**Kick-off: small metal toy robot figure**

We need a 12 cm toy robot that people pose by hand, with lit eyes and sound. Our customer is a gift brand that sells online to collectors and to parents of children from six up. Buyers can't handle it first, so it has to feel like metal when unpacked, work at once and keep its pose. Limp joints, broken limbs and dead cells are what come back.

- Volume: 200,000 a year.
- Size: 12 cm tall. With its arms hanging it fits a tray 90 mm wide and 60 mm deep.
- Mass: 120 to 180 g. Lighter feels like plastic; heavier costs postage.
- Eleven joints: neck, shoulders, elbows, wrists, hips and ankles. Each stays where it is put. Elbows bend at least 75°, and legs swing at least 70° forward, so that it can sit on a shelf edge.
- It stands unaided on both feet, and on one.
- Its hands can prop a 200 g phone, 75 mm wide, that rests on its long edge on the table and leans at 60°.
- Touching the top of the head starts a tune and lights the eyes.
- Supply: 4.5 V from cells that any corner shop sells. Cells put in backward do no harm. Switched off, it still plays after a year in a warehouse.
- Safety: EN 71-1, ASTM F963 and IEC 62115. Nothing comes off under a 90 N pull. The cells are reached only with a tool, and the fastener stays with its cover.
- It survives a 1 m fall onto a hard floor.

This is a middle-priced gift. Cost matters on every piece, but not at the expense of the feel.

The maker is a general toy factory. It and its neighbours cast, stamp, turn, mould plastics and rubber, vacuum-form, sew, plate, paint, print and assemble boards.

# The design

**What the hands and feet have to carry**

The phone sets the arm loads. It weighs 2 N, its centre is 37 mm up its width, and it touches the hands about 50 mm above the table, which is 58 mm along it. So it pushes with 2 × 37 × cos 60° / 58 = 0.64 N. I size each hand for 0.5 N, which leaves room for an uneven share.

At the fingers' middle knuckle that load is 40 mm from the shoulder, 24 mm from the elbow and 15 mm from the wrist: 20, 12 and 8 N mm. At the very fingertip the shoulder sees 23 N mm. The head, at about 34 g and 22 mm over its pivot, asks 7 N mm of the neck when the figure lies flat. An ankle sees most when the figure stands on one leg with its weight right over the toe's tip, 1.5 N × 27 mm = 40 N mm.

These are small torques. The 90 N pull is the hard case, so I separate the two jobs: something soft holds the pose, and something hard keeps the limb on.

**Where the metal goes**

An all-zinc figure is the obvious answer to "feels like metal". The head alone rules it out. Its skin is about 7,200 mm², so a 1.3 mm zinc shell weighs about 62 g against 11 g for 1.5 mm ABS. That takes the figure to about 200 g, puts the weight at the top, and screens a touch sensor. An all-plastic figure fails the other way: about 105 g of castings would become 17 g, and the whole would weigh little over 60 g.

So the torso and boots are die-cast zinc, painted, and the head and forearms are white ABS. The weight is low, where standing needs it, and the hand closes on metal. The castings have 1.3 mm walls and 2° of draft on their cores. Torso and boots split into halves, because each has to close round a joint. At 200,000 a year the dies for zinc and plastic pay for themselves.

**Eleven joints that stay put**

Hard plastic balls snapped into hard sockets are cheapest. But there the grip comes from a few hundredths of interference, and 0.1 mm of mould scatter makes a joint limp or locks it. An elastomer seat 0.4 mm under its ball loses only a quarter of its squeeze to the same scatter. I use TPU of 90 Shore A at every ball.

At the neck, shoulders and hips the seats are in halves, and the shells' screws draw them shut. The forearms are cemented, and a split seat would push at that joint all its life. There I stretch a closed TPU ring, 0.5 mm under the 6.8 mm ball, over each elbow and wrist. It grips by its own tension.

Hard parts then do the retaining:

- Neck: the head shells close under a 7.2 mm ball in a lip with a 6.0 mm throat.
- Shoulder: an 8.2 mm ball sits behind a closed nylon ring with a 7.5 mm throat. The ring's flange lies behind a zinc rim. Being closed, it takes a pull as a hoop. The throat passes the arm's 7.2 mm collar, so the ring threads on from the elbow's end.
- Hip: an 8.8 mm ball sits above a 7.9 mm zinc mouth. A slot at most 6.3 mm wide lets the leg swing forward.
- Elbow and wrist: hard sockets in the forearm halves. A notch lets the elbow bend one way.

The arm link, leg and neck post are acetal, which slides well and is tough. The thinnest stem is the leg's, 3.9 mm: 90 N over 11.9 mm² is 7.5 MPa. The arm link's bend is worse off: it lies 3.8 mm from the line of pull, which makes 90 × 3.8 / 9.6 + 90 / 16.6 = 41 MPa, and about 65 on the inside of so tight a curve, which is where acetal yields. The hands are half-rigid PVC, because thin fingers have to bend in a fall.

For the ankle I weigh a ball against a hinge. A ball adds sideways tilt but needs another split seat inside the boot. The hinge needs only a disc on the leg and a zinc post in the boot. The boot's upper screw draws the halves together until the post bottoms. That squeezes a 5 × 1.5 mm O-ring on each side of the disc by 0.25 mm, or 17%, however hard the screw is driven. I take the hinge and leave sideways tilt to the hip.

**Everything electric in the head**

Cells in the torso would bring the weight down, but wires would have to cross a neck that turns without limit, and the sockets already fill the torso. So cells, board, speaker and sensor all go in the head, and no lead crosses a joint.

Three LR44 cells in a row give 4.5 V and take 16.2 mm. AAA cells are 44.5 mm long and won't fit beside a speaker. The row lies in a bay at the back, between two stamped spring contacts. A door hooks in at one end and has a captive screw at the other. The hook has to hold the 90 N pull by itself. Its neck is 8 × 1.8 mm and the load lies 1.8 mm off the neck's middle, which makes 90 × 1.8 / 4.3 + 90 / 14.4 = 44 MPa. ABS yields at 40, or near 80 N, so the door is white acetal, which yields at 65, or about 130 N. Polycarbonate is as strong, but the lye from a leaking cell attacks it.

A latching switch, worked by a button at the back, cuts the supply when off. A P-FET blocks reversed cells without a diode's voltage drop. At the 62 mA peaks, about 9 ohm in the cells costs 0.56 V, so the rail keeps 3.9 V, which still lights blue LEDs. The touch sensor is a copper foil under the crown. A 20 mm speaker fires through 19 holes in the rear shell. Four leads from the contacts and speaker are gripped in a comb and end in one keyed plug; the foil has its own plug. The back of the head can therefore be wired on the bench. The sound chip, the P-FET, the speaker's transistor and three resistors are soldered flat on the back of the board, between the switch and the plugs.

The visor is tinted polycarbonate behind a silver-painted bezel. The ears are blue ABS, which saves painting part of a white shell. They have two feet each, trapped when the head closes. Screw posts behind the face are cored down to the wall, so that no sink marks show.

**Closing it up**

Hands are screwed together first, with the wrist rings stretched on. Each arm link gets its shoulder ring and elbow ring, and the forearm is cemented round link and hand. Each boot closes round its leg. The head closes round the neck post, then gets its cells and door. Last, the torso front takes four liner halves, the limbs, the head and the other liner halves, and two screws through the back close everything. The owner opens only the cell door.

**Check against the brief**

- Height: met, 120 mm standing straight.
- Tray: met, about 80 mm wide over the fingertips and 50 mm deep.
- Mass: met on estimate, 150 g, with up to 160 g possible; to be weighed. Whether it feels like metal with a plastic head, the brand has to judge from a sample.
- Range: met, elbows 85° and legs about 81° forward of the body's line.
- Holding a pose: to be tested. I estimate that the loosest mouldings slip at 38 N mm in the neck, 40 in the shoulder, 30 in elbow and wrist, 55 in the hip and 45 in the ankle, all above their loads, though the ankle only narrowly. Rubber relaxes under a lasting squeeze, and a ninth less lets the ankle slip, so its O-rings need more squeeze.
- Phone: the joints should hold it, but tipping and sliding are the limits. The push has a backward part of 0.55 N at 50 mm, 28 N mm, against 1.5 N × 11 mm = 16 N mm at the heels. Its downward part helps, and the leaflet in the box, not drawn yet, has to show the figure leaning about 10 mm forward, which adds 1.5 N × 10 mm = 15 N mm. The painted soles need a friction of 0.55 / 1.82 = 0.3 to stay put, which may take rubber pads that the model lacks. To be tested.
- Standing: two feet and one foot, both to be tested. On one foot the body must lean over at the hip, since the ankle doesn't roll.
- Touch, light and 4.5 V: provided for in the layout, down to the board's chip, transistors and resistors; the touch sensitivity is to be tested. That any corner shop sells LR44 isn't shown; the brand has to confirm it for its markets.
- Reversed cells: to be tested. The P-FET should block a whole row put in backward; a single reversed cell needs its own test.
- A year in store: to be tested. The switch stops the drain, but the button stands proud and a steady press would latch it on, so the vacuum-formed tray, which has still to be modelled, needs a hollow there, 2 mm clear of the button.
- Cell access: met in normal use, one captive screw; for a hard pull see the next point.
- 90 N pull and the standards: to be tested. The door matters most, since it could bare three button cells to a child. Its hook should hold about 130 N alone, less whatever the notch at its inner corner costs, so that corner needs a radius; the test must also pull at the hook's end, where the shell's pad takes the same load. The steel cores that the arm links still need (see the next point) must be sized for this pull too.
- 1 m fall: missed, on estimate. Forced against its stop, an arm bends for good at about 13 N on the fingertip (620 N mm over 46 mm), and the figure lands with 1.5 J, which 13 N would need 115 mm to stop. Thicker stems would need bigger balls and bulkier shoulders, so before release the arm links, and the legs and neck post with their thinner stems, need a core of hard spring steel instead (soft steel thin enough to fit would stay bent sooner than the acetal does). Three things have to be worked out: the core's thickness, its hold in the balls, where the holes against sinking leave a web of only 1.2 mm, and whether the sockets bear the load it passes on. The model doesn't have these cores yet.
- Cost: not costed. The separate elastomer pieces are the price of joints that hold.

design.py (build123d, millimetres) builds the pieces and their assembly, and ends with product, the parts list, where each made piece names the folder of its shop programs. Its other words: bodies: what moves as one, the first standing still; joins: how the copies of a body hold; joints: a tree, each at 0 in the pose drawn; stops: copies that meet at the end of a range; cables: drawn only; order: each copy with the way it comes from, and how far; show: about six seconds of the product at work; carries: the load of its use; yearly: how many are made in a year; spec: the ratings, loads, sizes and flows of such a product; turn: leaves its place by turning; tools: tool points with their payload. Part 1 of 3:

FILE: design.py
"""Metal: a 12 cm hand-posed toy robot with eleven friction joints, lit eyes and sound."""

import math
from bisect import bisect
from functools import cache
from itertools import accumulate

from build123d import *


# Each link is drawn facing -y, with the robot's left at +x.

# ---- Common sizes
WALL, RIB_T = 1.5, 1.1
DRAFT = 1.0  # on ribs, posts and steps of the mouldings
CAST_DRAFT = 2.0  # on cores of the die castings
PLAY = 0.1  # a side, between pieces that locate or run on each other
PINCH = 0.4  # the elastomer seats (TPU, 90 Shore A) are this much smaller than their balls
SEAT_BAND = 0.15  # at the hips the seat grips from its lip to this far past the ball's middle
GATE_FLAT = 0.3  # on a ball's pole, so that the gate's scar rubs on nothing
REVEAL, REVEAL_DEPTH = 0.15, 0.35  # each half's share of the groove along a seam
FAR = 60

# ---- Thread-forming screws and their posts
SCREW_D, LONG_SCREW = 2.0, 8
PILOT_D, ZINC_PILOT_D, CLEAR_D, WELL_D = 1.6, 1.75, 2.2, 4.2
CAPTIVE_LENGTH, CAPTIVE_SHANK, CAPTIVE_RELIEF, CAPTIVE_HOLE, SCREW_PITCH = 10, 1.4, 6.0, 1.7, 0.9  # the door's screw floats 4.4 on its waist, and its 4.0 of thread leave the post before they meet the door
POST_D, TUBE_D, SPIGOT, SCREW_SEAT = 4.2, 6.4, 1.0, 2.5
FACE_POST_D, POST_FLOOR, PILOT_MOST = 3.8, 1.2, 17  # behind the face the posts are lean, and cored to the wall, so that no sink shows

# ---- Head, about its centre
HEAD_HALF, HEAD_FRONT, HEAD_BACK, HEAD_HIGH = 24.8, 23.8, 22.3, 24.7
HEAD_FULL, HEAD_PLAN, FACE_SLANT = 2.45, 2.2, 0.1  # fullness from the front and from above; the brow lies further back than the jaw
WINDOW_HALF_TOP, WINDOW_HALF_BOTTOM, WINDOW_TOP, WINDOW_BOTTOM, WINDOW_BOW = 14.2, 14.7, 14.3, 1.2, 1.1
BEZEL_RIM, BEZEL_PROUD, BEZEL_BEVEL, VISOR_SUNK = 2.2, 0.4, 0.6, 0.3
BEHIND_FACE, FLANGE, VISOR_LAP, TAB_HALF, TAB_LAP = WALL + 0.02, 1.05, 0.9, 5.0, 1.2  # flanges and tabs behind the face
EYE_X, EYE_Z = 7.0, 8.8
CHIN_X, CHIN_Z, CHIN_ROLL = 8.2, -21.0, 20
CHIN_ROWS = [(-19.3, 2.4, 1.2, 1.9), (-18.6, 3.2, 1.9, 1.5), (-17, 3.7, 2.45, 0.95), (-14, 3.9, 2.75, 0.55), (-9, 4.0, 2.85, 0.5), (-3, 4.05, 2.9, 0.5)]  # y, half width, half height, rise
CHIN_FACET, CHIN_WALL = Plane((CHIN_X, -19.3, -18.9), z_dir=(0.25, -0.57, -0.78)), 1.3  # the flat under each bump
HEAD_SCREWS = [(8.5, 19.7), (-8.5, 19.7), (9, -18.9), (-9, -18.9)]  # x, z
BOARD_SCREWS = [(8, -5.5), (-8, -5.5)]

# ---- Ears: outlines as (y, z)
EAR_FRONT = [(0, 18.9), (-3.5, 18.3), (-7.3, 16.5), (-11.2, 12.6), (-13.7, 7.7), (-15, 2), (-15.6, -3.4), (-16.3, -8), (-16.8, -12.3), (-15.1, -15.7), (-10.2, -17.8), (-4, -18.6), (0, -18.8)]
EAR_REAR = [(0, -18.8), (6, -17.3), (11.6, -12.3), (14.2, -4), (14.2, 4), (11.4, 12.3), (6, 17.3), (0, 18.9)]
EAR_PLATE = [(0.5, 16), (-4.8, 15.3), (-8, 13.7), (-10.7, 10.4), (-9.8, 8.4), (-8.3, 8), (-9.6, 2), (-9.4, -3.8), (-13.8, -7.9), (-12.8, -11.4), (-8, -14.4), (-1, -15), (6, -13.5), (10.4, -8.5), (12, 0), (10.2, 9), (6, 14.2)]
EAR_FIT, EAR_FIELD_SIZE = 0.986, 0.92  # shares of the opening's outline: the ear stands 0.2 to 0.3 clear of it, and its feet locate it
EAR_BORDER, EAR_FIELD, EAR_PLATE_UP, EAR_INSIDE = 0.1, 0.4, 0.95, -1.3  # heights over the head's skin
EAR_HUB = (0.5, 1.3)
EAR_HUB_PROFILE = [(0, 23), (9.4, 23), (8.9, 24.9), (6.9, 26.6), (6.5, 27), (4.2, 27.1), (3.9, 26.5), (3.5, 26.5), (3.2, 27), (1.8, 27.4), (0, 27.5)]
EAR_HUB_HOLLOW = [(0, 20), (6.2, 20), (5.8, 24.2), (4.8, 25.2), (0, 25.2)]
EAR_SLOT_R, EAR_SLOT_W, EAR_SLOT_FROM, EAR_SLOT_ARC = 7.6, 1.3, 125, 50
EAR_DIMPLES = [(-10.6, 7.3), (-11.2, 5.9), (-11.6, 4.5), (-11.9, 3.1)]
EAR_NICKS = [(-6.8, 11.5, 2.0), (-4.7, 12.8, 2.0), (-1.7, 14.0, 2.4), (0.6, 14.2, 2.4), (-1.5, -13.4, 3.2), (1, -13.6, 3.2), (3.4, -13, 3.2)]  # y, z, length
FOOT_X, FOOT_W, FOOT_Z, FOOT_TIP, FOOT_STEP = 13.4, 5.6, 16.3, 19.8, 0.7  # the ears' feet, and the step in each rib that locates them

# ---- Inside and behind the head
CARRIER_W, CARRIER_H, CARRIER_R, CARRIER_Z, CARRIER_Y, CARRIER_T = 28.6, 15.8, 4.5, 7.8, -11.4, 1.2
CARRIER_PROP, CARRIER_PROP_D = (8.4, 14.4), 2.4
BOARD_Y, BOARD_T, BOARD_R = -9.0, 1.0, 3
BOARD_X0, BOARD_X1, BOARD_Z0, BOARD_Z1 = -17.5, 13, -9, 12.5
LEAD_D, LEG_HOLE = 0.6, 0.9
PLUG_PITCH, PLUG_HOLE, PLUG_MATED, PLUG_GRIP = 1.25, 0.5, 5.7, 0.02  # Molex PicoBlade: 53047 sockets, keyed 51021 plugs with a friction lock
SOCKET_ENDS, SOCKET_SIDES, SOCKET_H = 1.5, (-1.15, 2.05), 4.2  # from the row of pins
SOCKETS = {"Harness": (4, (0, 10), 180), "Touch": (2, (10.4, 4), 270)}  # ways, place (x, z), turn on the board
CHIP, TRANSISTOR, RESISTOR = (4.9, 3.9, 1.6), (2.9, 1.3, 1.1), (2.0, 1.25, 0.5)  # cases SO-8, SOT-23 and 0805
CHIP_AT, FET_AT, DRIVER_AT, DRIVER_R_AT, EYE_R_AT = (0, 0.5), (-6.5, 2), (0, -5.5), (-3.6, -5.5), (6, 5.8)  # x, z on the board's back
COMB_X, COMB_Z, COMB_H = 1.25, -12, 2.0  # two slots behind the bay grip the harness
LED_Y, LED_PITCH, LED_TUBE_Y, LED_BORE = -11.8, 2.54, -15.0, 4.3
SWITCH_AT, SWITCH_SIDE, SWITCH_H, SWITCH_TRAVEL, SWITCH_PITCH, SWITCH_ROWS = (-13.4, 1.5), 5.8, 5.0, 2.0, 2.0, 4.5  # two-pole 5.8 mm latching switch, six pins
PLUNGER_W, PLUNGER_T, PLUNGER_H, PLUNGER_GRIP, PLUNGER_TIGHT, PLUNGER_LATCHED = 2.5, 2.0, 4.8, 2.6, 0.08, 1.4
BUTTON_D, BUTTON_SHANK_D, BUTTON_FLANGE_D, BUTTON_FLANGE_T, BUTTON_STOP_Y, BUTTON_TOP = 4.2, 4.8, 5.8, 1.2, 15.3, 22.2
BUTTON_FLOAT = 0.4  # between its flange and the shell, so that the switch always comes right out
SPEAKER_D, SPEAKER_Z, SPEAKER_Y, SPEAKER_RIM, SPEAKER_BACK = 20, 8.3, 12.0, 1.5, 2.3
SPEAKER_ROOT_R = 0.4  # where its seat meets the shell
SOUND_HOLE_D, SOUND_RINGS = 1.4, [(0, 1), (3.2, 6), (6.4, 12)]  # radius, count
CELL_D, CELL_H, CELL_Y, CELL_Z = 11.6, 5.4, 12.5, -8.9  # IEC LR44
BAY_HALF, BAY_W, BAY_FLOOR, BAY_FLOOR_T = 9.3, 11.8, 6.7, 1.2
CELL_STOPS, CELL_STOP_Y = {-1: 0.9, 1: 1.3}, 13.5  # bars at the plus and the minus end take the cells' rims before a leaf is overbent
MARK_X, MARK_L, MARK_W, MARK_DEPTH = 5.3, 3.0, 0.7, 0.2  # the polarity in the bay's floor (IEC 62115)
DOOR_X0, DOOR_X1, DOOR_HALF, DOOR_T, DOOR_GAP = -14, 17, 6.7, 1.6, 0.2
DOOR_SCREW_X, DOOR_SEAT_Y, DOOR_BOSS_Y, DOOR_BOSS_D, DOOR_WELL_D = 13.7, 15.4, 13.8, 5.9, 4.0
DOOR_POST_Y, DOOR_POCKET_D = DOOR_SEAT_Y - CAPTIVE_RELIEF, 3.6  # the pocket over the post takes the thread when it is unscrewed
HOOK_Z, HOOK_HALF, HOOK_NECK, HOOK_REACH, HOOK_Y, HOOK_T = -7.9, 4.0, 1.8, 1.3, 13.9, 1.5  # it bears on a flat pad, and in acetal yields at 130 N
BAY_NOTCH_Y = 14.6  # both end walls are notched down to here, and the leaves' tips lie back in the notches
CONTACT_T, CONTACT_R, CONTACT_K = 0.15, 0.9, 0.5
CONTACT_W, CONTACT_LEAF_W, CONTACT_SLIT, CONTACT_BODY, CONTACT_RAIL = 9.0, 4.0, 0.5, 1.0, 7.6  # two rails lie on the bay's wall and take the leaf's push
CONTACT_ROOT, CONTACT_LEAN, CONTACT_NOSE, CONTACT_TIP = 0.2, 10, 56, 2.7  # even when free, the tip is within 0.2 of the wall's face, so a cell meets only the ramp
CONTACT_FREE = 8  # degrees that the cells press each leaf back: 0.85 mm, and still 0.25 with three of the shortest cells (5.0)
CONTACT_SLOT_W, CONTACT_SLOT, CONTACT_TAIL, CONTACT_EYE, CONTACT_EYE_D = 4.0, 1.1, 5.2, -3.8, 1.5  # the lead is soldered in the tail's eye, 1.8 clear of the plastic
CONTACT_BITE, CONTACT_BARB = 0.2, (-1.8, -0.6, -0.4)  # each barb bites the slot's side; where it starts, peaks and ends
FOIL_W, FOIL_L, FOIL_R, FOIL_T = 11, 8.5, 1.5, 0.1
FOIL_PLANE = Plane((0, -5.2, 21.9), x_dir=(1, 0, 0), z_dir=Vector(0, 0, -1).rotate(Axis.X, 10))

# ---- Neck
NECK_BALL, NECK_STEM, NECK_Z, NECK_IN_HEAD, NECK_SWING = 7.2, 4.4, 73.3, -22.0, 16
NECK_SOCKET = [(0, 4.8), (4.7, 4.5), (4.8, 0.6), (6, 0.5), (6, -0.6), (4.8, -0.7), (4.7, -0.95), (4.45, -1.1), (0, -1.4)]  # radius, height over the ball's centre
NECK_LIP = [(0, -1.5), (4.8, -1.5), (4.8, -3.2), (4.4, -3.6), (0, -3.9)]  # the short neck, a part of both shells
NECK_BAND = 0.6  # the socket grips from the lip to this far above the ball's middle
NECK_FOOT_W, NECK_FOOT_D, NECK_FOOT_T, NECK_FOOT_Z = 7.4, 6.0, 1.6, 64.8
NECK_FOOT_PLAY = 0.05  # snug, so that the head doesn't rock; a full-size foot gives under the torso's screws

# ---- Torso: z, half width, depth in front, depth behind, fullness in front and behind
TORSO_ROWS = [(32.3, 2.5, 1.8, 1.7, 2, 2.2), (33, 6.2, 4.7, 4.2, 1.9, 2.2), (35, 9.4, 8.1, 6.8, 1.8, 2.2), (38, 11.8, 10.8, 8.6, 1.75, 2.2), (42, 14.1, 12.6, 9.6, 1.9, 2.2),
              (46, 15.4, 13.7, 10.1, 2.05, 2.2), (50, 16.1, 14.3, 10.8, 2.1, 2.2), (54, 16.6, 14.4, 12.2, 2.1, 2.3), (58, 16.8, 13.9, 13.2, 2.1, 2.4), (61.5, 16.3, 12.6, 13, 2.1, 2.4),
              (64, 14.8, 10.8, 11.6, 2.1, 2.4), (66, 12.1, 8.7, 9.3, 2.1, 2.3), (67.5, 8.7, 6.3, 6.7, 2.1, 2.2), (68.3, 5.5, 4, 4.3, 2.1, 2.2)]
TORSO_WALL, BELLY_SUNK = 1.3, 0.45
BELLY_TOP, BELLY_BOTTOM = ((0, 48.9), (19, 55.2)), ((0, 41), (19, 47.5))  # arcs: x, z at the middle and at the side
CHEST_PLATE, CHEST_FIELD = ((3.0, 56.2), (6.0, 70)), ((2.0, 57.6), (4.0, 67.3))  # half width and z, below and above
CHEST_PLATE_UP, CHEST_FIELD_UP = 1.05, 0.55
STUDS = [((12.4, -8.3, 61.3), (0.52, -0.8, 0.3)), ((10.2, -9.7, 46.2), (0.5, -0.85, -0.15))]  # place, normal
STUD_R, STUD_UP, STUD_PROFILE = 3.1, 0.6, [(0, -0.3), (2.3, -0.3), (2.2, 0.1), (1.5, 0.9), (0.8, 1.1), (0, 1.15)]  # a disc with a knob on it
COLLAR_HALF, COLLAR_DEPTH, COLLAR_TOP, DISH_R, DISH_DEPTH = 7.7, 6.6, 69.1, 5.2, 0.8
TORSO_SCREWS = [(0, 57.5), (0, 40)]
BELT, BELT_UP = [(0, 41), (3, 41.15), (6, 41.6), (7.6, 42.2), (9.2, 40.8), (7, 37.6), (3.6, 36.9), (0, 36.7)], 0.6  # x, z of the plate between the pods
SHOULDER_X, SHOULDER_Z, SHOULDER_BALL, SHOULDER_SWING = 15.7, 57.5, 8.2, 30
SHOULDER_BOSS = [(6.9, 13), (5.75, 17.4), (5.35, 17.85)]  # radius, x
SHOULDER_RING = [(0, 0), (5.25, 0), (5.23, 1.1), (4.75, 1.1), (4.73, 2.1), (4.6, 2.2), (0, 2.2)]  # radius, distance out from the ball's centre
RING_LEAD_D, RING_LEAD = 9, 24  # the lead-in behind its seat
SHOULDER_LINER = [(0, -7.1), (5.3, -6.8), (5.3, -5.9), (3.6, -5.8), (3.6, -4.7), (5.3, -4.6), (5.3, 0), (0, 0)]
SHOULDER_BAND, RING_PLAY, SHOULDER_WEB_X = 1.0, 0.05, 14.2  # the liner grips this far behind the ball's middle, where the casting backs it
HIP_X, HIP_Z, POD_R, POD_FRONT = 11.6, 38.3, 7.4, 8.1
HIP_BALL, HIP_LINER_R = 8.8, 6.0  # the ball is wider than the casting's mouth (7.9) and slot
HIP_SLOT_W, HIP_SLOT_Z, HIP_OUT, HIP_CONE = 6.1, -1.9, 14, 21.5  # the opening below is a cone that leans outward
HIP_LINER_SLOT, HIP_LINER_SLOT_Z = 4.8, -0.9  # it ends above the casting's slot, so that the leg stops on zinc
HIP_KEY_W, HIP_KEY_D, HIP_KEY_TOP, HIP_RIB_X = 2.4, 1.5, 7.4, 7.0

# ---- Arms, each link along x
ARM_D, ARM_STRAIGHT, ARM_BEND_R, ARM_BEND, ARM_LOWER, ARM_CORE_X = 4.6, 3.7, 4.5, 65, 10.0, 4.7
SMALL_BALL, SMALL_STEM, SMALL_CORE = 6.8, 4.4, 5.2
ARM_END_PROFILE = [(0, 0), (3.0, 0.3), (3.6, 0.9), (3.6, 3.3), (3.3, 3.7), (2.9, 3.8), (2.9, 5.5), (2.35, 6.1), (SMALL_STEM / 2, 6.4), (SMALL_STEM / 2, 9), (0, 9)]
GRIP_D, GRIP_FLATS, GRIP_FRONT, GRIP_BACK = 10, 9, 0.4, 1.5  # a closed elastomer ring round each of these balls, ahead of its middle and behind it
GRIP_STRETCH, GRIP_ROOM, GRIP_PLAY = 0.5, 0.25, 0.1  # its seat is so much under the ball; it swells freely across the forearm's seam and is keyed by its flats
FOREARM_PROFILE = [(-5.3, 4.5), (-3, 5.4), (0, 6.5), (3, 7.3), (6.5, 7.65), (10, 7.6), (12.5, 7.4)]
FOREARM_WALL, WRIST_X, WRIST_SWING, CUP_R, NOTCH_HALF, NOTCH_END = 1.2, 9.0, 10.5, 3.6, 3.75, 3.0
ELBOW_MIDDLE, ELBOW_PLAY, SLEEVE_D, FOREARM_WEB = 40, 4.2, 5.8, 0.9  # the middle of the bend and the play across it, in degrees
ELBOW_SLOT, ELBOW_SLOT_HALF = [(-6, -3.3), (-2, -3.2), (2.3, 0), (2.35, 2.6), (NOTCH_END - 0.1, 3.6), (NOTCH_END - 0.1, 6), (-6, 6)], 2.5  # x, z
CUFF_DISH = [(0, 11.2), (6.25, 11.5), (6.9, 11.9), (6.95, 12.7), (6.95, 30), (0, 30)]
GUARD, GUARD_UP, PAD_UP = [(-7, 2.4), (1.7, 3.2), (2.9, 1.6), (5.6, -10), (-7, -10)], 0.35, 0.5
FOREARM_PEGS, PEG_D, PEG_L, PEG_PLAY = [(5.2, 5.2), (1.6, -5.0)], 1.8, 2.4, 0.05
GLUE_TRAP, GLUE_TRAP_DEPTH = 0.7, 0.2  # a margin round the wrist's socket keeps the cement from the ball
HAND_R, HAND_BACK, HAND_PALM, PALM_SLANT = 6.2, 3.7, 9.7, 1.5
HAND_PLATE_X, HAND_PLATE_HALF, HAND_PLATE_UP = 5.2, 5.2, 0.3
HAND_STUD_X, HAND_STUD_ANGLE, HAND_STUD_BALL, HAND_STUD_UP = 7.0, 38, 3.0, 0.45
HAND_SCREW_D, HAND_SCREW_L, HAND_SCREW_AT, HAND_SEAT, HAND_WELL_D = 1.7, 6, (6.8, 0), 2.4, 3.5
HAND_PEG_AT, HAND_CORE_AT = (6.7, -3.5), (6.8, 3.1)
HAND_STEM = [(0, 1), (SMALL_STEM / 2, 1), (SMALL_STEM / 2, 2.9), (2.6, 3.4), (2.6, 4.3), (0, 4.3)]  # it flares into the hand's base
DIGIT_PATH = [(5.5, 4.9), (10, 4.9), (15.3, 6.0), (19.1, 5.3)]  # along the hand, out from its axis
FINGER_SPREAD = 60

# ---- Legs and boots
LEG_D, LEG_L = 3.9, 19.9  # from the hip's ball to the ankle's pivot
LEG_PROFILE = [(0, -2), (LEG_D / 2, -2), (LEG_D / 2, -8.0), (2.5, -8.3), (2.95, -9.3), (2.95, -13.2), (0, -13.2)]
DISC_R, DISC_BAND, DISC_STEP, DISC_HALF = 8.1, 2.0, 0.5, 3.3  # the leg ends in a disc with a raised middle band
DISC_RECESS_R, DISC_WEB = 6.2, 1.2  # half the web's thickness
BOOT_ROWS = [(-2, 10.3, 26.2, 11.1, 4.4, 3), (2, 10.3, 26.4, 11, 4.4, 3), (5, 10.15, 26.3, 10.9, 4.3, 3), (7.5, 9.9, 25.8, 10.8, 4.1, 3), (9.8, 9.6, 24.6, 10.7, 3.7, 3), (11.3, 9.4, 22.7, 10.6, 3.2, 3),
             (12.2, 9.3, 20, 10.55, 2.8, 3), (13.1, 9.2, 16.8, 10.5, 2.8, 3), (14.8, 9, 13.7, 10.4, 3.1, 3), (17.6, 8.65, 11.6, 10.2, 3.4, 3), (21.5, 8.1, 9.6, 9.9, 3.4, 3), (25.5, 7.1, 7.6, 9.4, 3.2, 3)]
BOOT_WALL, SOLE_DRAFT = 1.3, 0.9
CUFF = [(-14, 23.2), (-5.8, 23.2), (0, 19.8), (14, 20.4)]  # y, z
VAMP, VAMP_SUNK = [(-12.6, 1.5), (-4.3, 1.5), (-11.4, 13.9), (-14.3, 16.2), (-20.6, 14.2)], 0.4
HEEL, HEEL_UP = [(0.4, 25), (0.4, 11.5), (3.4, 5.8), (4.4, -3), (15, -3), (15, 25)], 0.25
HEEL_CAP, HEEL_CAP_UP = [(2.9, 7.8), (4.0, 5.7), (4.9, -3.5), (16, -3.5), (16, 8.6)], 0.5
TOE_STRIP_Y, TOE_STRIPS = -19.8, [(6.2, 0.3), (4.7, 0.65)]  # half width, height
TOE_LINES, TOE_LINE_W = (2.3, 4.3), 0.6
BANDS = [(7.6, 16.3, 22.3, 0.4), (6.6, 17.4, 21.2, 0.85)]  # half width, z from, z to, height
BAND_GROOVES, BAND_PITCH, BAND_GROOVE_W, BAND_GROOVE_DEPTH = 4, 1.45, 0.7, 0.1  # shallow enough to leave the die
PIVOT, TOE_SCREW = (0, 18.5), (-12.3, 5.1)  # y, z
DOME_PROFILE, DOME_CHEEK_X = [(-2, 8.6), (3.4, 8.0), (5.3, 6.9), (6.9, 5.1)], 7.25  # x, radius about the pivot; the cheek inside that is flat
SLOT_HALF, PIVOT_SEAT, ANKLE_SLOT_Y = 3.4, 5.0, -7.2
PIVOT_D, PIVOT_DRAFT, PIVOT_BOSS_D, ANKLE_RIB, ANKLE_RIB_Z = 4.9, 1.5, 8.0, 1.8, 10.6
ORING_BORE, ORING_CORD, ORING_SQUEEZE = 5, 1.5, 0.25  # the boot's upper screw squeezes an O-ring against each side of the disc's web
ANKLE_STOPS = (-61.5, 36.5)  # toe down and toe up, from the leg standing square on the sole
PIVOT_FACE = DISC_WEB + ORING_CORD - ORING_SQUEEZE
PIVOT_END = PIVOT_FACE + SPIGOT  # the post bottoms in the other half, which sets the squeeze

# ---- The pose
STANCE, TORSO_LEAN = -20, 3  # the torso's heading, and how far it leans back
HEAD_POSE = (38, -3, -2)  # turn, nod, roll
ARM_POSES = {1: ((-11, 15, 20), (-81, 0), -76), -1: ((0, 13, 22), (-88, 40), 5)}  # shoulder (twist, lift, sweep), elbow (twist, bend), wrist's twist
LEG_LEAN = 8
LEG_POSES = {1: (42, LEG_LEAN), -1: (0, -LEG_LEAN)}  # the way the toe points, and how far the ankle stands ahead of the hip


# ---------------------------------------------------------------- Forms that many pieces use

def tan(degrees):
    return math.tan(math.radians(degrees))


def oval(z, half, front, back, full_front, full_back, seam):
    """A level section; fullness 2 is an ellipse and 4 nearly square. seam: the angle at which it starts."""
    fine = []
    for k in range(481):
        c, s = math.cos(t := math.radians(seam + 0.75 * k)), math.sin(t)
        depth, n = (front, full_front) if s < 0 else (back, full_back)
        r = (abs(c) ** n + abs(s) ** n) ** (-1 / n)
        fine.append(Vector(half * r * c, depth * r * s, z))
    run = [0, *accumulate((b - a).length for a, b in zip(fine, fine[1:]))]
    spots = [(bisect(run, s := run[-1] * k / 28) - 1, s) for k in range(28)]
    points = [fine[i] + (fine[i + 1] - fine[i]) * ((s - run[i]) / (run[i + 1] - run[i])) for i, s in spots]
    return Wire([Edge.make_spline(points, periodic=True, parameters=list(range(29)))])


def faired(rows, out, count=22):
    """Rows at even steps on smooth curves through the given ones, moved out from the surface by out."""
    steps = [math.hypot(b[0] - a[0], b[2] - a[2]) for a, b in zip(rows, rows[1:])]
    rates = [[(v - u) / h for u, v in zip(a, b)] for a, b, h in zip(rows, rows[1:], steps)]
    slopes = [rates[0], *([(p + q) / 2 for p, q in zip(a, b)] for a, b in zip(rates, rates[1:])), rates[-1]]
    run, result = [0, *accumulate(steps)], []
    for i in range(count):
        k = min(bisect(run, s := run[-1] * i / (count - 1)) - 1, len(steps) - 1)
        t, h = (s - run[k]) / steps[k], steps[k]
        row = [(1 + 2 * t) * (1 - t) ** 2 * a + t * (1 - t) ** 2 * h * p + t * t * (3 - 2 * t) * b + t * t * (t - 1) * h * q for a, b, p, q in zip(rows[k], rows[k + 1], slopes[k], slopes[k + 1])]
        way = [p + t * (q - p) for p, q in zip(slopes[k], slopes[k + 1])]
        rise = -out * way[2] / math.hypot(way[0], way[2])
        result.append((row[0] + rise, *(row[j] + (out * math.hypot(way[0], way[j]) + way[j] * rise) / way[0] for j in (1, 2, 3)), *row[4:]))
    return result


def prism(plane, corners, depth, draft=0.0, radius=0.0):
    """A polygon on the plane, extruded; it narrows by the draft."""
    with BuildPart() as part:
        with BuildSketch(plane) as outline:
            with BuildLine():
                Polyline(corners, close=True)
            make_face()
            if radius:
                fillet(outline.vertices(), radius)
        face = part.pending_faces[0]
        extrude(face if face.normal_at().dot(plane.z_dir) * depth > 0 else -face, abs(depth), taper=draft)
    return part.part


def block(plane, u0, u1, v0, v1, depth, draft=0.0, radius=0.0):
    return prism(plane, [(u0, v0), (u1, v0), (u1, v1), (u0, v1)], depth, draft, radius)


def turned(profile, plane=Plane.XY):
    """A profile of (radius, height), revolved about the plane's normal."""
    with BuildPart() as part:
        with BuildSketch(Plane(plane.origin, plane.x_dir, -plane.y_dir)):
            with BuildLine():
                Polyline(profile, close=True)
            make_face()
        revolve(axis=Axis(plane.origin, plane.z_dir))
    return part.part


def pin(plane, d, start, end, draft=DRAFT):
    """A round pin on the plane's normal, d across at start; it narrows toward end by the draft."""
    return turned([(0, start), (d / 2, start), (d / 2 - abs(end - start) * tan(draft), end), (0, end)], plane)


def along_x(y=0.0, z=0.0, x=0.0):
    return Plane((x, y, z), x_dir=(0, 1, 0), z_dir=(1, 0, 0))


def along_y(x=0.0, z=0.0, y=0.0):
    return Plane((x, y, z), x_dir=(0, 0, 1), z_dir=(0, 1, 0))


def across_y(y=0.0):
    """Sketches on it read (x, z); its normal is -y."""
    return Plane.XZ.offset(-y)


def beyond_y(y, side):
    return Solid.make_box(4 * FAR, 2 * FAR, 4 * FAR, Plane((-2 * FAR, y + (side - 1) * FAR, -2 * FAR)))


def beyond_x(x, side=1):
    return Solid.make_box(2 * FAR, 4 * FAR, 4 * FAR, Plane((x + (side - 1) * FAR, -2 * FAR, -2 * FAR)))


def ball(d, at=(0, 0, 0), pole=(0, 0, 1)):
    return Solid.make_sphere(d / 2, Plane(at, z_dir=pole))


def ball_cores(d, at):
    """Two blind holes along y, which keep a thick ball from sinking.."""
    return [pin(along_y(at[0], at[2]), 0.38 * d, way * 0.6, way * d, -DRAFT) for way in (1, -1)]


def ball_seat(plane, d, band=SEAT_BAND):
    """An elastomer seat, open along the plane's normal. It grips with a band, and is clear of the ball behind that.."""
    return [ball(d - PINCH, plane.origin, plane.z_dir), ball(d + 2 * PLAY, plane.origin, plane.z_dir) & pin(plane, 2 * d, -band, -d, 0)]


def gated_ball(d, plane):
    """A ball with a flat for the gate, opposite the plane's normal."""
    return ball(d, plane.origin, plane.z_dir) & pin(plane, 2 * d, GATE_FLAT - d / 2, d, 0)


def stem_room(plane, stem_d, swing, length):
    """What a stem sweeps when it swings about the plane's origin."""
    r = (stem_d / 2 + PLAY) / math.cos(math.radians(swing))
    return turned([(0, 0), (r, 0), (r + length * tan(swing), length), (0, length)], plane)


def both_sides(shape):
    return [shape, shape.mirror(Plane.YZ)]


def screw_post(plane, length, draft=DRAFT, d=POST_D):
    """The post that a screw bites in: it rises from the shell below the seam, and its spigot locates the other shell."""
    return turned([(0, SPIGOT), (d / 2 - 0.3, SPIGOT), (d / 2, SPIGOT - 0.3), (d / 2 + length * tan(draft), -length), (0, -length)], plane)


def pilot(plane, top, depth, d=PILOT_D):
    return turned([(0, top + 1), (d / 2 + 0.25, top + 1), (d / 2 + 0.25, top), (d / 2, top - 0.3), (d / 2 - 0.06, top - depth), (0, top - depth)], plane)


def deep_pilot(plane, top):
    """A pilot that cores its whole post. It is drafted, and has the pilot's size where the screw's tip ends."""
    draft = 0.6 * DRAFT
    d = PILOT_D + 2 * (LONG_SCREW - 2) * tan(draft)
    return pin(plane, d, top, top - PILOT_MOST, draft) + pin(plane, d + 0.5, top + 0.05, top - 0.4, 35)


def screw_tube(plane, length, draft=DRAFT):
    """The tube that a screw's head bears in, on the shell above the seam."""
    return pin(plane, TUBE_D, 0, length, -draft)


def screw_well(plane, seat=SCREW_SEAT, draft=DRAFT):
    return pin(plane, WELL_D, seat, 25, -draft)


def screw_way(plane, d=POST_D):
    """Socket for the spigot, with its lead-in, and the screw's clearance hole."""
    r = d / 2 + PLAY
    return turned([(0, -1), (r + 0.25, -1), (r + 0.25, 0), (r + 0.02, 0.3), (r, SPIGOT), (CLEAR_D / 2, SPIGOT), (CLEAR_D / 2, SCREW_SEAT + 0.5), (0, SCREW_SEAT + 0.5)], plane)


# ---------------------------------------------------------------- Head

def head_row(z, out):
    k = (1 - abs(z / (HEAD_HIGH + out)) ** HEAD_FULL) ** (1 / HEAD_FULL)
    return z, (HEAD_HALF + out) * k, (HEAD_FRONT * (1 - FACE_SLANT * z / HEAD_HIGH) + out) * k, (HEAD_BACK + out) * k, HEAD_PLAN, HEAD_PLAN


def head_x(y, z, out):
    """How far to the side the head's skin lies."""
    _, half, front, back, n, _ = head_row(z, out)
    return half * (1 - abs(y / (front if y < 0 else back)) ** n) ** (1 / n)


@cache
def head_skin(out, side=-1):
    """The head as one solid, out from its true skin; side is the half that will be used."""
    turns = [math.radians(-84 + 8.4 * k) for k in range(21)]
    levels = [math.sin(t) * (abs(math.sin(t)) ** HEAD_FULL + math.cos(t) ** HEAD_FULL) ** (-1 / HEAD_FULL) for t in turns]
    return Solid.make_loft([oval(*head_row(f * (HEAD_HIGH + out), out), -90 * side) for f in levels])


def head_y(x, z, out):
    """Where the face's skin lies."""
    _, half, front, _, n, _ = head_row(z, out)
    return -front * (1 - abs(x / half) ** n) ** (1 / n)


def window_outline(grow, y):
    top, bottom, wide_top, wide_bottom = WINDOW_TOP + grow, WINDOW_BOTTOM - grow, WINDOW_HALF_TOP + grow, WINDOW_HALF_BOTTOM + grow
    with BuildSketch(across_y(y)) as outline:
        with BuildLine():
            ThreePointArc((-wide_top, top), (0, top + WINDOW_BOW), (wide_top, top))
            Line((wide_top, top), (wide_bottom, bottom))
            ThreePointArc((wide_bottom, bottom), (0, bottom - WINDOW_BOW), (-wide_bottom, bottom))
            Line((-wide_bottom, bottom), (-wide_top, top))
        make_face()
        fillet(outline.vertices(), 1 + grow)
    return outline.sketch


def window(grow):
    """The window's outline, grown all round, as a drafted prism through the face."""
    return loft([window_outline(grow + (y + 19) * tan(DRAFT), y) for y in (-28, -6)], ruled=True, mode=Mode.PRIVATE)


def window_bevel(grow, out, section, start):
    """A cutter that follows the grown window on the skin, from x = start round the left side. section: (outward, y) from that line."""
    rim = window_outline(grow, 0).wire()
    path = Wire((rim & beyond_x(start)).edges())
    sections = []
    for k in range(61):
        at, outward = path @ (k / 60), (path % (k / 60)).cross(Vector(0, 1, 0))
        outward *= math.copysign(1, outward.dot(at - rim.center()))
        sections.append(Wire.make_polygon([at + outward * u + (0, head_y(at.X, at.Z, out) + v, 0) for u, v in section]))
    return Solid.make_loft(sections)


def ear_prism(size=1.0, start=10):
    """The left ear's outline, run out to the side."""
    with BuildPart() as part:
        with BuildSketch(Plane.YZ.offset(start)):
            with BuildLine():
                for edge in (EAR_FRONT, EAR_REAR):
                    Spline([(y * size, z * size) for y, z in edge])
            make_face()
        extrude(amount=FAR, dir=(1, 0, 0))
    return part.part


def chin_bump():
    with BuildPart() as part:
        for y, wide, high, rise in CHIN_ROWS:
            with BuildSketch(across_y(y)):
                with Locations((CHIN_X, CHIN_Z + rise)):
                    Ellipse(wide, high, rotation=CHIN_ROLL)
        loft()
        split(bisect_by=CHIN_FACET, keep=Keep.BOTTOM)
        fillet(part.faces().filter_by(CHIN_FACET)[0].edges(), 0.5)
    return part.part


def chin_hollow(wall):
    (y, wide, high, rise), end = CHIN_ROWS[-1], CHIN_ROWS[2][0]
    with BuildPart() as part:
        for level, less in ((y, wall), (end, wall + 0.35)):
            with BuildSketch(across_y(level)):
                with Locations((CHIN_X, CHIN_Z + rise)):
                    Ellipse(wide - less, high - less, rotation=CHIN_ROLL)
        loft()
        split(bisect_by=CHIN_FACET.offset(-wall), keep=Keep.BOTTOM)
    return part.part


def head_ribs(side):
    """What both shells have inside: a rib behind each ear's foot, and the neck socket's saddle.."""
    ribs = [block(across_y(), -7.1, 7.1, -27, NECK_IN_HEAD + 1.7, -side * 18, -DRAFT / 2)]
    for up in (1, -1):
        z0, z1 = sorted((up * (FOOT_Z + 1.3), up * 26))
        ribs += both_sides(block(across_y(), FOOT_X - PLAY - RIB_T, FOOT_X - PLAY, z0, z1, -side * 18, -DRAFT / 2))
        ribs += both_sides(block(across_y(side * (FOOT_W / 2 + PLAY)), FOOT_X - RIB_T / 2, FOOT_X + FOOT_STEP, *sorted((up * (FOOT_Z + 1.4), up * (FOOT_Z + 2.3))), -side * 15, -DRAFT / 2))
    return ribs


NECK_PLANE = Plane.XY.offset(NECK_IN_HEAD)


def neck_seat():
    """The room for the elastomer socket.."""
    return turned([(0, 8), (NECK_SOCKET[2][0], 8), *NECK_SOCKET[2:]], NECK_PLANE)


def neck_mouth():
    """The hard socket in the lip, which keeps the ball in, and the cone that stops its stem.."""
    return [ball(NECK_BALL + 2 * PLAY, NECK_PLANE.origin), stem_room(NECK_PLANE.reverse(), NECK_STEM, NECK_SWING, 4)]


def saddle_hollow(side):
    """The groove for the socket's flange runs on under the saddle, as far as the wall.."""
    (_, top), (half, _), _, (_, bottom) = NECK_SOCKET[2:6]
    return block(across_y(), 0.3 - half, half - 0.3, NECK_IN_HEAD + bottom + 0.15, NECK_IN_HEAD + top - 0.15, -side * 9.5, DRAFT / 2) & head_skin(0.1 - WALL, side)


def make_head_front():
    inside, floor = head_skin(-WALL / 2).fuse(*both_sides(chin_hollow(CHIN_WALL / 2))), head_skin(-POST_FLOOR)
    with BuildPart() as shell:
        add(head_skin(0))
        add(both_sides(chin_bump()))
        add([head_skin(-WALL), *both_sides(chin_hollow(CHIN_WALL))], mode=Mode.SUBTRACT)
        add(turned(NECK_LIP, NECK_PLANE))
        add(beyond_y(0, -1), mode=Mode.INTERSECT)
        add(both_sides(ear_prism()), mode=Mode.SUBTRACT)
        # Ribs, a flat land for the touch foil, and posts: the upper ones are tied to the wall, the lower ones stand in the chin's hollows
        for rib in head_ribs(-1):
            add(rib & inside)
        add(block(FOIL_PLANE, -9, 9, -5.1, 9, -4) & inside)
        for x, z in HEAD_SCREWS:
            post = screw_post(along_y(x, z), 18, DRAFT / 2, FACE_POST_D)
            add((post + block(across_y(), x - RIB_T / 2, x + RIB_T / 2, z, 26, 18, -DRAFT / 2) if z > 0 else post) & inside)
        add([pin(along_y(x, z), FACE_POST_D, CARRIER_Y, -26, -DRAFT / 2) & inside for x, z in BOARD_SCREWS])
        add([window(BEZEL_RIM + PLAY), neck_seat(), *neck_mouth(), saddle_hollow(-1)], mode=Mode.SUBTRACT)
        for x, z in HEAD_SCREWS:
            hole = deep_pilot(along_y(x, z), SPIGOT)
            add(hole & floor if z > 0 else hole, mode=Mode.SUBTRACT)
        add([deep_pilot(along_y(x, z), CARRIER_Y) & floor for x, z in BOARD_SCREWS], mode=Mode.SUBTRACT)
    return shell.part


def door_prism(grow, draft):
    """The cell door's outline, grown all round, through the back of the head; it widens outward by the draft."""
    x0, x1, half = DOOR_X0 - grow, DOOR_X1 + grow, DOOR_HALF + grow
    corners = [(x0, -half), (x1 - 5, -half), (x1, 4 - half), (x1, half - 4), (x1 - 5, half), (x0, half)]
    return prism(across_y(10), [(x, CELL_Z + z) for x, z in corners], -20, -draft, 1.6 + grow)


def bay(grow, floor, draft):
    return block(across_y(floor), -BAY_HALF - grow, BAY_HALF + grow, CELL_Z - BAY_W / 2 - grow, CELL_Z + BAY_W / 2 + grow, floor - 30, -draft, 0.4 + grow)


def across_hook(y, x0, x1, grow, depth, draft=0.0):
    return block(across_y(y), x0, x1, HOOK_Z - HOOK_HALF - grow, HOOK_Z + HOOK_HALF + grow, -depth, draft)


def hook_window():
    """The ledge is left out where the hook and the door's corner swing."""
    return block(across_y(8), DOOR_X0 - 4, -BAY_HALF - RIB_T - 0.2, CELL_Z - DOOR_HALF - 3, HOOK_Z + HOOK_HALF + 0.3, -20)


def bay_notches():
    """At one end for the hook and a leaf's tip, at the other for a leaf's tip."""
    half = CONTACT_LEAF_W / 2 + 0.3
    return [across_hook(BAY_NOTCH_Y, DOOR_X0 + 0.2, 0, 0.25, 10, -DRAFT), block(across_y(BAY_NOTCH_Y), 0, DOOR_SCREW_X, CELL_Z - half, CELL_Z + half, -10, -DRAFT)]


def door_post(out):
    """The seat for the door's boss, the pocket and the post under it; out moves its skin."""
    tip, pocket, seat = DOOR_SEAT_Y - CAPTIVE_LENGTH - 2, DOOR_SCREW_X - BAY_HALF - RIB_T + 0.2, DOOR_BOSS_D / 2 + 1
    steps = [(POST_D / 2, tip), (POST_D / 2 + 0.05, DOOR_POST_Y - 1.2), (pocket, DOOR_POST_Y - 1.2), (pocket + 0.05, DOOR_BOSS_Y - 1.2), (seat, DOOR_BOSS_Y - 1.2), (seat + 0.15, 26)]
    return turned([(0, tip - out), *((r + out, y - out) for r, y in steps), (0, 26 - out)], along_y(DOOR_SCREW_X, CELL_Z))


def polarity_marks():
    """A plus, a cell with its cap toward the minus, and a minus."""
    with BuildSketch(across_y(BAY_FLOOR - MARK_DEPTH)) as marks:
        with Locations((-MARK_X, CELL_Z), (MARK_X, CELL_Z)):
            Rectangle(MARK_L, MARK_W)
        with Locations((-MARK_X, CELL_Z)):
            Rectangle(MARK_W, MARK_L)
        with Locations((0, CELL_Z)):
            Rectangle(3.4, 8)
            Rectangle(3.4 - 2 * MARK_W, 8 - 2 * MARK_W, mode=Mode.SUBTRACT)
        with Locations((1.9, CELL_Z)):
            Rectangle(1, 5.6)
    return extrude(marks.sketch, -1, mode=Mode.PRIVATE)


def make_head_back():
    inside, speaker, door_screw, button = head_skin(-WALL / 2, 1), along_y(0, SPEAKER_Z), along_y(DOOR_SCREW_X, CELL_Z), along_y(*SWITCH_AT)
    with BuildPart() as shell:
        add(head_skin(0, 1))
        add(head_skin(-WALL, 1), mode=Mode.SUBTRACT)
        add(turned(NECK_LIP, NECK_PLANE))
        add(beyond_y(0, 1), mode=Mode.INTERSECT)
        add(both_sides(ear_prism()), mode=Mode.SUBTRACT)
        # Speaker's seat
        r = SPEAKER_D / 2 + PLAY
        seat = [(r + 0.3, SPEAKER_Y), (r + 1.15, SPEAKER_Y), (r + 1.35, 24), (r - 1.2, 24), (r - 0.9, SPEAKER_Y + SPEAKER_RIM), (r, SPEAKER_Y + SPEAKER_RIM), (r, SPEAKER_Y + 0.3)]
        add(turned(seat, speaker) & inside)
        fillet(shell.edges(Select.LAST).filter_by(GeomType.BSPLINE), SPEAKER_ROOT_R)
        # Ribs and screw tubes
        for rib in head_ribs(1):
            add(rib & inside)
        add([screw_tube(along_y(x, z), 22) & inside for x, z in HEAD_SCREWS])
        # Cell bay with the comb behind it; the door's ledge, the pad for its hook and its screw post
        back = BAY_FLOOR - BAY_FLOOR_T
        add(bay(RIB_T, back, DRAFT / 2) & inside)
        add(block(across_y(back), -COMB_X - 1.4, COMB_X + 1.4, COMB_Z - RIB_T / 2, COMB_Z + RIB_T / 2, COMB_H))
        add(both_sides(block(across_y(back), COMB_X - LEAD_D / 2, COMB_X + LEAD_D / 2, COMB_Z - 1, COMB_Z + 1, COMB_H + 1)), mode=Mode.SUBTRACT)
        ledge = (door_prism(1.2, DRAFT) & inside) - head_skin(-DOOR_T - RIB_T, 1) - beyond_x(0).moved(Pos(DOOR_X1, 10, 0) * Rot(0, 0, -DRAFT))
        add(ledge - hook_window())
        add(across_hook(HOOK_Y + PLAY, DOOR_X0 - HOOK_REACH - 0.2, DOOR_X0 + 0.5, 0.6, 10, -DRAFT) & inside)
        add([door_post(0) & inside, pin(button, BUTTON_FLANGE_D + 0.6, BUTTON_STOP_Y, 24, -DRAFT) & inside])
        add(door_prism(0, DRAFT) - head_skin(-DOOR_T, 1), mode=Mode.SUBTRACT)
        add(across_hook(HOOK_Y - 0.5, DOOR_X0 - 0.07, DOOR_X0 + 1, 0.8, 10, -DRAFT).moved(Pos(0, 0, -0.5)), mode=Mode.SUBTRACT)
        add([bay(0, BAY_FLOOR, DRAFT / 2), pin(door_screw, DOOR_BOSS_D + 0.4, DOOR_BOSS_Y, 26, -DRAFT)], mode=Mode.SUBTRACT)
        add([*bay_notches(), polarity_marks()], mode=Mode.SUBTRACT)
        add([pin(door_screw, DOOR_POCKET_D, DOOR_POST_Y, DOOR_BOSS_Y + 1, -DRAFT), pilot(door_screw, DOOR_POST_Y, CAPTIVE_LENGTH - CAPTIVE_RELIEF + 0.9)], mode=Mode.SUBTRACT)
        for s, stop in CELL_STOPS.items():
            for up in (1, -1):
                x, z = sorted((s * (BAY_HALF - stop), s * (BAY_HALF + 0.4))), sorted((CELL_Z + up * (CONTACT_W / 2 + 0.25), CELL_Z + up * (BAY_W / 2 + 0.4)))
                add(block(across_y(CELL_STOP_Y), *x, *z, CELL_STOP_Y - BAY_FLOOR + 0.2, -DRAFT / 2))
        add(both_sides(block(across_y(BAY_FLOOR + 0.5), BAY_HALF - CONTACT_SLOT, BAY_HALF, CELL_Z - CONTACT_SLOT_W / 2, CELL_Z + CONTACT_SLOT_W / 2, 3)), mode=Mode.SUBTRACT)
        # Sound holes, the button's hole with its lead-in, screw wells and the neck's seat
        with BuildSketch(speaker.offset(15)):
            for radius, count in SOUND_RINGS:
                with PolarLocations(radius, count):
                    Circle(SOUND_HOLE_D / 2)
        extrude(amount=10, mode=Mode.SUBTRACT)
        add([pin(button, BUTTON_D + 0.4, BUTTON_STOP_Y - 1, 26, -DRAFT / 2), pin(button, BUTTON_D + 1.2, BUTTON_STOP_Y - 0.1, BUTTON_STOP_Y + 1, 45)], mode=Mode.SUBTRACT)
        add([screw_well(along_y(x, z)) for x, z in HEAD_SCREWS], mode=Mode.SUBTRACT)
        add([screw_way(along_y(x, z), FACE_POST_D) for x, z in HEAD_SCREWS], mode=Mode.SUBTRACT)
        add([neck_seat(), *neck_mouth(), saddle_hollow(1)], mode=Mode.SUBTRACT)
    return shell.part


def make_cell_door():
    """All of it is."""
    inside, screw, edge = head_skin(-WALL / 2, 1), along_y(DOOR_SCREW_X, CELL_Z), DOOR_X0 + DOOR_GAP
    tip, heel, sole = DOOR_X0 - HOOK_REACH, edge + HOOK_NECK, HOOK_Y - HOOK_T
    with BuildPart() as door:
        add(head_skin(0, 1))
        add(head_skin(-DOOR_T, 1), mode=Mode.SUBTRACT)
        add(door_prism(-DOOR_GAP, 0), mode=Mode.INTERSECT)
        # The hook reaches under the shell's pad; its heel is bevelled to swing in
        hook = [(tip, HOOK_Y), (tip, sole + 0.4), (tip + 0.4, sole), (heel - 1, sole), (heel, sole + 1), (heel + 0.2, 22), (edge + 0.1, 22), (edge + 0.03, HOOK_Y + 0.2), (edge - 0.17, HOOK_Y)]
        add(prism(Plane.XY.offset(HOOK_Z - HOOK_HALF), hook, 2 * HOOK_HALF) & inside)
        # A rib keeps the cells down
        add(block(across_y(CELL_Y + CELL_D / 2 + PLAY), -7.5, 7.5, CELL_Z - RIB_T / 2, CELL_Z + RIB_T / 2, -5, -DRAFT) & inside)
        add(pin(screw, DOOR_BOSS_D, DOOR_BOSS_Y, 24, -DRAFT) & inside)
        add([pin(screw, DOOR_WELL_D, DOOR_SEAT_Y, 25, -DRAFT), pin(screw, CAPTIVE_HOLE, 10, 20, 0)], mode=Mode.SUBTRACT)
    return door.part

def ear_foot(up, start=FOOT_Z):
    return block(Plane.YZ.offset(FOOT_X), -FOOT_W / 2, FOOT_W / 2, *sorted((up * start, up * FOOT_TIP)), 20, -DRAFT / 2)


@cache
def make_left_ear():
    hub = along_x(*EAR_HUB)
    with BuildPart() as ear:
        # Border, field, raised plate and hub
        add(head_skin(EAR_BORDER) & ear_prism(EAR_FIT))
        add(head_skin(EAR_FIELD) & ear_prism(EAR_FIELD_SIZE, 11))
        add(head_skin(EAR_PLATE_UP) & prism(Plane.YZ.offset(17), EAR_PLATE, 12, radius=0.8))
        add(turned(EAR_HUB_PROFILE, hub))
        # Hollow behind, but for two feet that the shells trap
        add(head_skin(EAR_INSIDE) - ear_foot(1) - ear_foot(-1), mode=Mode.SUBTRACT)
        add([ear_foot(up, FOOT_Z + 1) & head_skin(-BEHIND_FACE) for up in (1, -1)])
        add(turned(EAR_HUB_HOLLOW, hub), mode=Mode.SUBTRACT)
        # Slot in the hub
        with BuildSketch(hub.offset(20)):
            with BuildLine(mode=Mode.PRIVATE):
                path = CenterArc((0, 0), EAR_SLOT_R, EAR_SLOT_FROM, EAR_SLOT_ARC)
            SlotArc(path, EAR_SLOT_W)
        extrude(amount=10, dir=(1, 0, 0), mode=Mode.SUBTRACT)
        # Dimples and nicks
        add([ball(1.2, (head_x(y, z, EAR_FIELD) + 0.25, y, z), (1, 0, 0)) for y, z in EAR_DIMPLES], mode=Mode.SUBTRACT)
        for y, z, length in EAR_NICKS:
            with BuildSketch(along_x(y, z, 16)):
                SlotOverall(length, 1.0, rotation=math.degrees(math.atan2(z - EAR_HUB[1], y - EAR_HUB[0])))
        add(extrude(amount=12, dir=(1, 0, 0), mode=Mode.PRIVATE) - head_skin(EAR_PLATE_UP - 0.45), mode=Mode.SUBTRACT)
    return ear.part


@cache
def mirrored(make):
    with BuildPart() as part:
        add(mirror(make(), Plane.YZ, mode=Mode.PRIVATE))
    return part.part


def make_right_ear():
    return mirrored(make_left_ear)


def make_bezel():
    tabs = block(across_y(-5), -TAB_HALF, TAB_HALF, -10, 25, 25)
    with BuildPart() as bezel:
        add(head_skin(BEZEL_PROUD) & window(BEZEL_RIM))
        # Two tabs lie behind the face
        add(head_skin(-BEHIND_FACE) & window(BEZEL_RIM + TAB_LAP) & tabs)
        add(head_skin(-WALL + 0.02) - (tabs - window(VISOR_LAP + 0.1)), mode=Mode.SUBTRACT)
        add([head_skin(-WALL - FLANGE), window(0)], mode=Mode.SUBTRACT)
        # A bevel toward the visor, and a land on the sharp edge behind
        add(both_sides(window_bevel(BEZEL_BEVEL, BEZEL_PROUD, [(0.6, -0.3), (-1.0, 0.5), (-1.0, -2.5), (0.6, -2.5)], 0)), mode=Mode.SUBTRACT)
        add(both_sides(window_bevel(BEZEL_RIM - BEZEL_BEVEL, -WALL, [(-0.3, 0.15), (1.2, -0.6), (1.2, 3), (-0.3, 3)], TAB_HALF + 0.5)), mode=Mode.SUBTRACT)
    return bezel.part


def make_visor():
    with BuildPart() as visor:
        add(head_skin(-VISOR_SUNK) & window(-PLAY))
        add(head_skin(-WALL) & window(VISOR_LAP))  # flange
        add(head_skin(-WALL - FLANGE), mode=Mode.SUBTRACT)
    return visor.part


def carrier_prism(inset, y, draft):
    half, high = CARRIER_W / 2 - inset, CARRIER_H / 2 - inset
    return block(across_y(y), -half, half, CARRIER_Z - high, CARRIER_Z + high, 16, draft, CARRIER_R - inset)


def make_eye_carrier():
    """The dark box behind the visor."""
    back, (screw_x, screw_z) = CARRIER_Y + CARRIER_T, BOARD_SCREWS[0]
    with BuildPart() as carrier:
        add(carrier_prism(0, back, DRAFT) & head_skin(-WALL - FLANGE - 0.02))
        add(carrier_prism(1.2, CARRIER_Y, -DRAFT / 2), mode=Mode.SUBTRACT)
        add(block(across_y(back), -screw_x - 2.8, screw_x + 2.8, screw_z - 2.8, CARRIER_Z - CARRIER_H / 2 + 1, CARRIER_T, radius=0.9))
        for x in (EYE_X, -EYE_X):
            add(pin(along_y(x, EYE_Z), 6.2, CARRIER_Y, LED_TUBE_Y))
            add(pin(along_y(x, EYE_Z), LED_BORE, back + 1, LED_TUBE_Y - 1), mode=Mode.SUBTRACT)
        # Stand-offs for the board, and two props that bear on the speaker's seat
        add([pin(along_y(x, z), 4.6, back, BOARD_Y) for x, z in BOARD_SCREWS])
        add(both_sides(pin(along_y(BOARD_X1 - 2, BOARD_Z1 - 1.8), 2, back, BOARD_Y)))
        add(both_sides(pin(along_y(*CARRIER_PROP), CARRIER_PROP_D, back, SPEAKER_Y, DRAFT / 2 + 0.1)))
        add([pin(along_y(x, z), CLEAR_D, -14, -6, 0) for x, z in BOARD_SCREWS], mode=Mode.SUBTRACT)
    return carrier.part


BOARD_PLANE = Plane((0, BOARD_Y, 0), x_dir=(-1, 0, 0), z_dir=(0, 1, 0))  # the board's x is the head's -x, and its parts face backward
LED_HOLES = [(x + k * LED_PITCH / 2, EYE_Z) for x in (EYE_X, -EYE_X) for k in (1, -1)]
SWITCH_HOLES = [(SWITCH_AT[0] + row * SWITCH_ROWS / 2, SWITCH_AT[1] + k * SWITCH_PITCH) for row in (1, -1) for k in (1, 0, -1)]
ON_SOCKET = {name: Pos(-x, z, BOARD_T) * Rot(0, 0, turn) for name, (_, (x, z), turn) in SOCKETS.items()}  # on the board


def socket_pins(ways):
    return [Pos((k - (ways - 1) / 2) * PLUG_PITCH, 0, 0) for k in range(ways)]


SOCKET_HOLES = {name: [(-p.X, p.Y) for p in ((ON_SOCKET[name] * place).position for place in socket_pins(ways))] for name, (ways, *_) in SOCKETS.items()}


def make_board():
    with BuildPart() as board:
        with BuildSketch():
            with Locations((-(BOARD_X0 + BOARD_X1) / 2, (BOARD_Z0 + BOARD_Z1) / 2)):
                RectangleRounded(BOARD_X1 - BOARD_X0, BOARD_Z1 - BOARD_Z0, BOARD_R)
            for d, places in ((CLEAR_D, BOARD_SCREWS), (LEG_HOLE, LED_HOLES + SWITCH_HOLES), (PLUG_HOLE, sum(SOCKET_HOLES.values(), []))):
                with Locations(*[(-x, z) for x, z in places]):
                    Circle(d / 2, mode=Mode.SUBTRACT)
        extrude(amount=BOARD_T)
    return board.part


def make_touch_foil():
    with BuildPart() as foil:
        with BuildSketch():
            RectangleRounded(FOIL_W, FOIL_L, FOIL_R)
        extrude(amount=FOIL_T)
    return foil.part


def contact_leaf():
    """Length of the leaf between its two bends, so that its nose meets the cells' end."""
    reach, a = BAY_HALF - 1.5 * CELL_H, math.radians(CONTACT_LEAN)
    return (reach - CONTACT_T - (2 * CONTACT_R + CONTACT_T) * (1 - math.cos(a))) / math.sin(a)


def contact_edge():
    """One side of the contact's flat, from the tail's end to the rail's, as (along, across)."""
    tail, (start, peak, end) = CONTACT_SLOT_W / 2 - PLAY, CONTACT_BARB
    return [(-CONTACT_TAIL, tail), (start, tail), (peak, CONTACT_SLOT_W / 2 + CONTACT_BITE), (end, CONTACT_SLOT_W / 2), (0, CONTACT_SLOT_W / 2), (0, CONTACT_W / 2), (CONTACT_RAIL, CONTACT_W / 2)]


def make_contact():
    """It stands on the bay's floor at x = 0 with its back on z = 0."""
    t, r = CONTACT_T, CONTACT_R
    with BuildPart() as contact:
        with BuildSketch():
            with BuildLine():
                Polyline([*((x, -y) for x, y in contact_edge()), *reversed(contact_edge())], close=True)
            make_face()
            with Locations((CONTACT_BODY + CONTACT_RAIL / 2, 0)):
                Rectangle(CONTACT_RAIL, CONTACT_LEAF_W + 2 * CONTACT_SLIT, mode=Mode.SUBTRACT)
            with Locations((CONTACT_EYE, 0)):
                Circle(CONTACT_EYE_D / 2, mode=Mode.SUBTRACT)
        extrude(amount=t)
        with BuildLine(Plane.XZ) as middle:
            root = Line((CONTACT_BODY, t / 2), (CONTACT_BODY + CONTACT_ROOT, t / 2))
            knee = JernArc(root @ 1, root % 1, r + t / 2, CONTACT_LEAN)
            leaf = PolarLine(knee @ 1, contact_leaf(), direction=knee % 1)
            nose = JernArc(leaf @ 1, leaf % 1, r + t / 2, -CONTACT_NOSE)
            PolarLine(nose @ 1, CONTACT_TIP, direction=nose % 1)
        with BuildSketch(along_x(0, t / 2, CONTACT_BODY)):
            Rectangle(CONTACT_LEAF_W, t)
        sweep(path=middle.line)
    return contact.part


def make_button():
    """Along z, which is the head's y. It is pressed on the plunger, and its flange keeps it in the head.."""
    r, shank, flange = BUTTON_D / 2, BUTTON_SHANK_D / 2, BUTTON_FLANGE_D / 2
    seat, top = BOARD_Y + BOARD_T + SWITCH_H + PLUNGER_H, BUTTON_STOP_Y - BUTTON_FLOAT
    low, u, v = seat - PLUNGER_GRIP, (PLUNGER_W - PLUNGER_TIGHT) / 2, (PLUNGER_T - PLUNGER_TIGHT) / 2
    with BuildPart() as button:
        add(turned([(0, low), (shank, low), (shank + 0.15, top - BUTTON_FLANGE_T), (flange, top - BUTTON_FLANGE_T), (flange, top), (r, top), (r - 0.08, BUTTON_TOP), (0, BUTTON_TOP)]))
        fillet(button.edges().sort_by(Axis.Z)[-1], 0.7)
        add([block(Plane.XY.offset(seat), -u, u, -v, v, -PLUNGER_GRIP), block(Plane.XY.offset(low + 0.3), -u, u, -v, v, -0.3, -30), pin(Plane.XY, 1.7, seat, seat + 6)], mode=Mode.SUBTRACT)
    return button.part


def make_neck_socket_half():
    """About its ball's centre. It brakes the ball, and stands on the shells' lip.."""
    with BuildPart() as half:
        add(turned(NECK_SOCKET))
        add(ball_seat(Plane.XY.reverse(), NECK_BALL, NECK_BAND), mode=Mode.SUBTRACT)
        add(beyond_y(0, 1), mode=Mode.INTERSECT)
    return half.part


def make_neck_post():
    with BuildPart() as post:
        add(ball(NECK_BALL, (0, 0, NECK_Z)))
        add(pin(Plane.XY, NECK_STEM, NECK_FOOT_Z + 1, NECK_Z, 0))
        add(block(Plane.XY.offset(NECK_FOOT_Z), -NECK_FOOT_W / 2, NECK_FOOT_W / 2, -NECK_FOOT_D / 2, NECK_FOOT_D / 2, NECK_FOOT_T, radius=0.6))
        add(ball_cores(NECK_BALL, (0, 0, NECK_Z)), mode=Mode.SUBTRACT)
    return post.part


# ---------------------------------------------------------------- Torso

@cache
def torso_skin(out, side=-1):
    return Solid.make_loft([oval(*row, -90 * side) for row in faired(TORSO_ROWS, out)])


def pods(out, side):
    """The hip pods: round from the front, and a little longer ahead of the seam than behind it."""
    with BuildPart() as part:
        with BuildSketch(Plane((HIP_X, 0, HIP_Z), x_dir=(0, 1, 0), z_dir=(0, 0, -1))):
            Ellipse((POD_FRONT if side < 0 else POD_R + 0.1) + out, POD_R + out)
            split(bisect_by=Plane.XZ)
        revolve(axis=Axis((HIP_X, 0, HIP_Z), (0, 1, 0)))
    return both_sides(part.part)
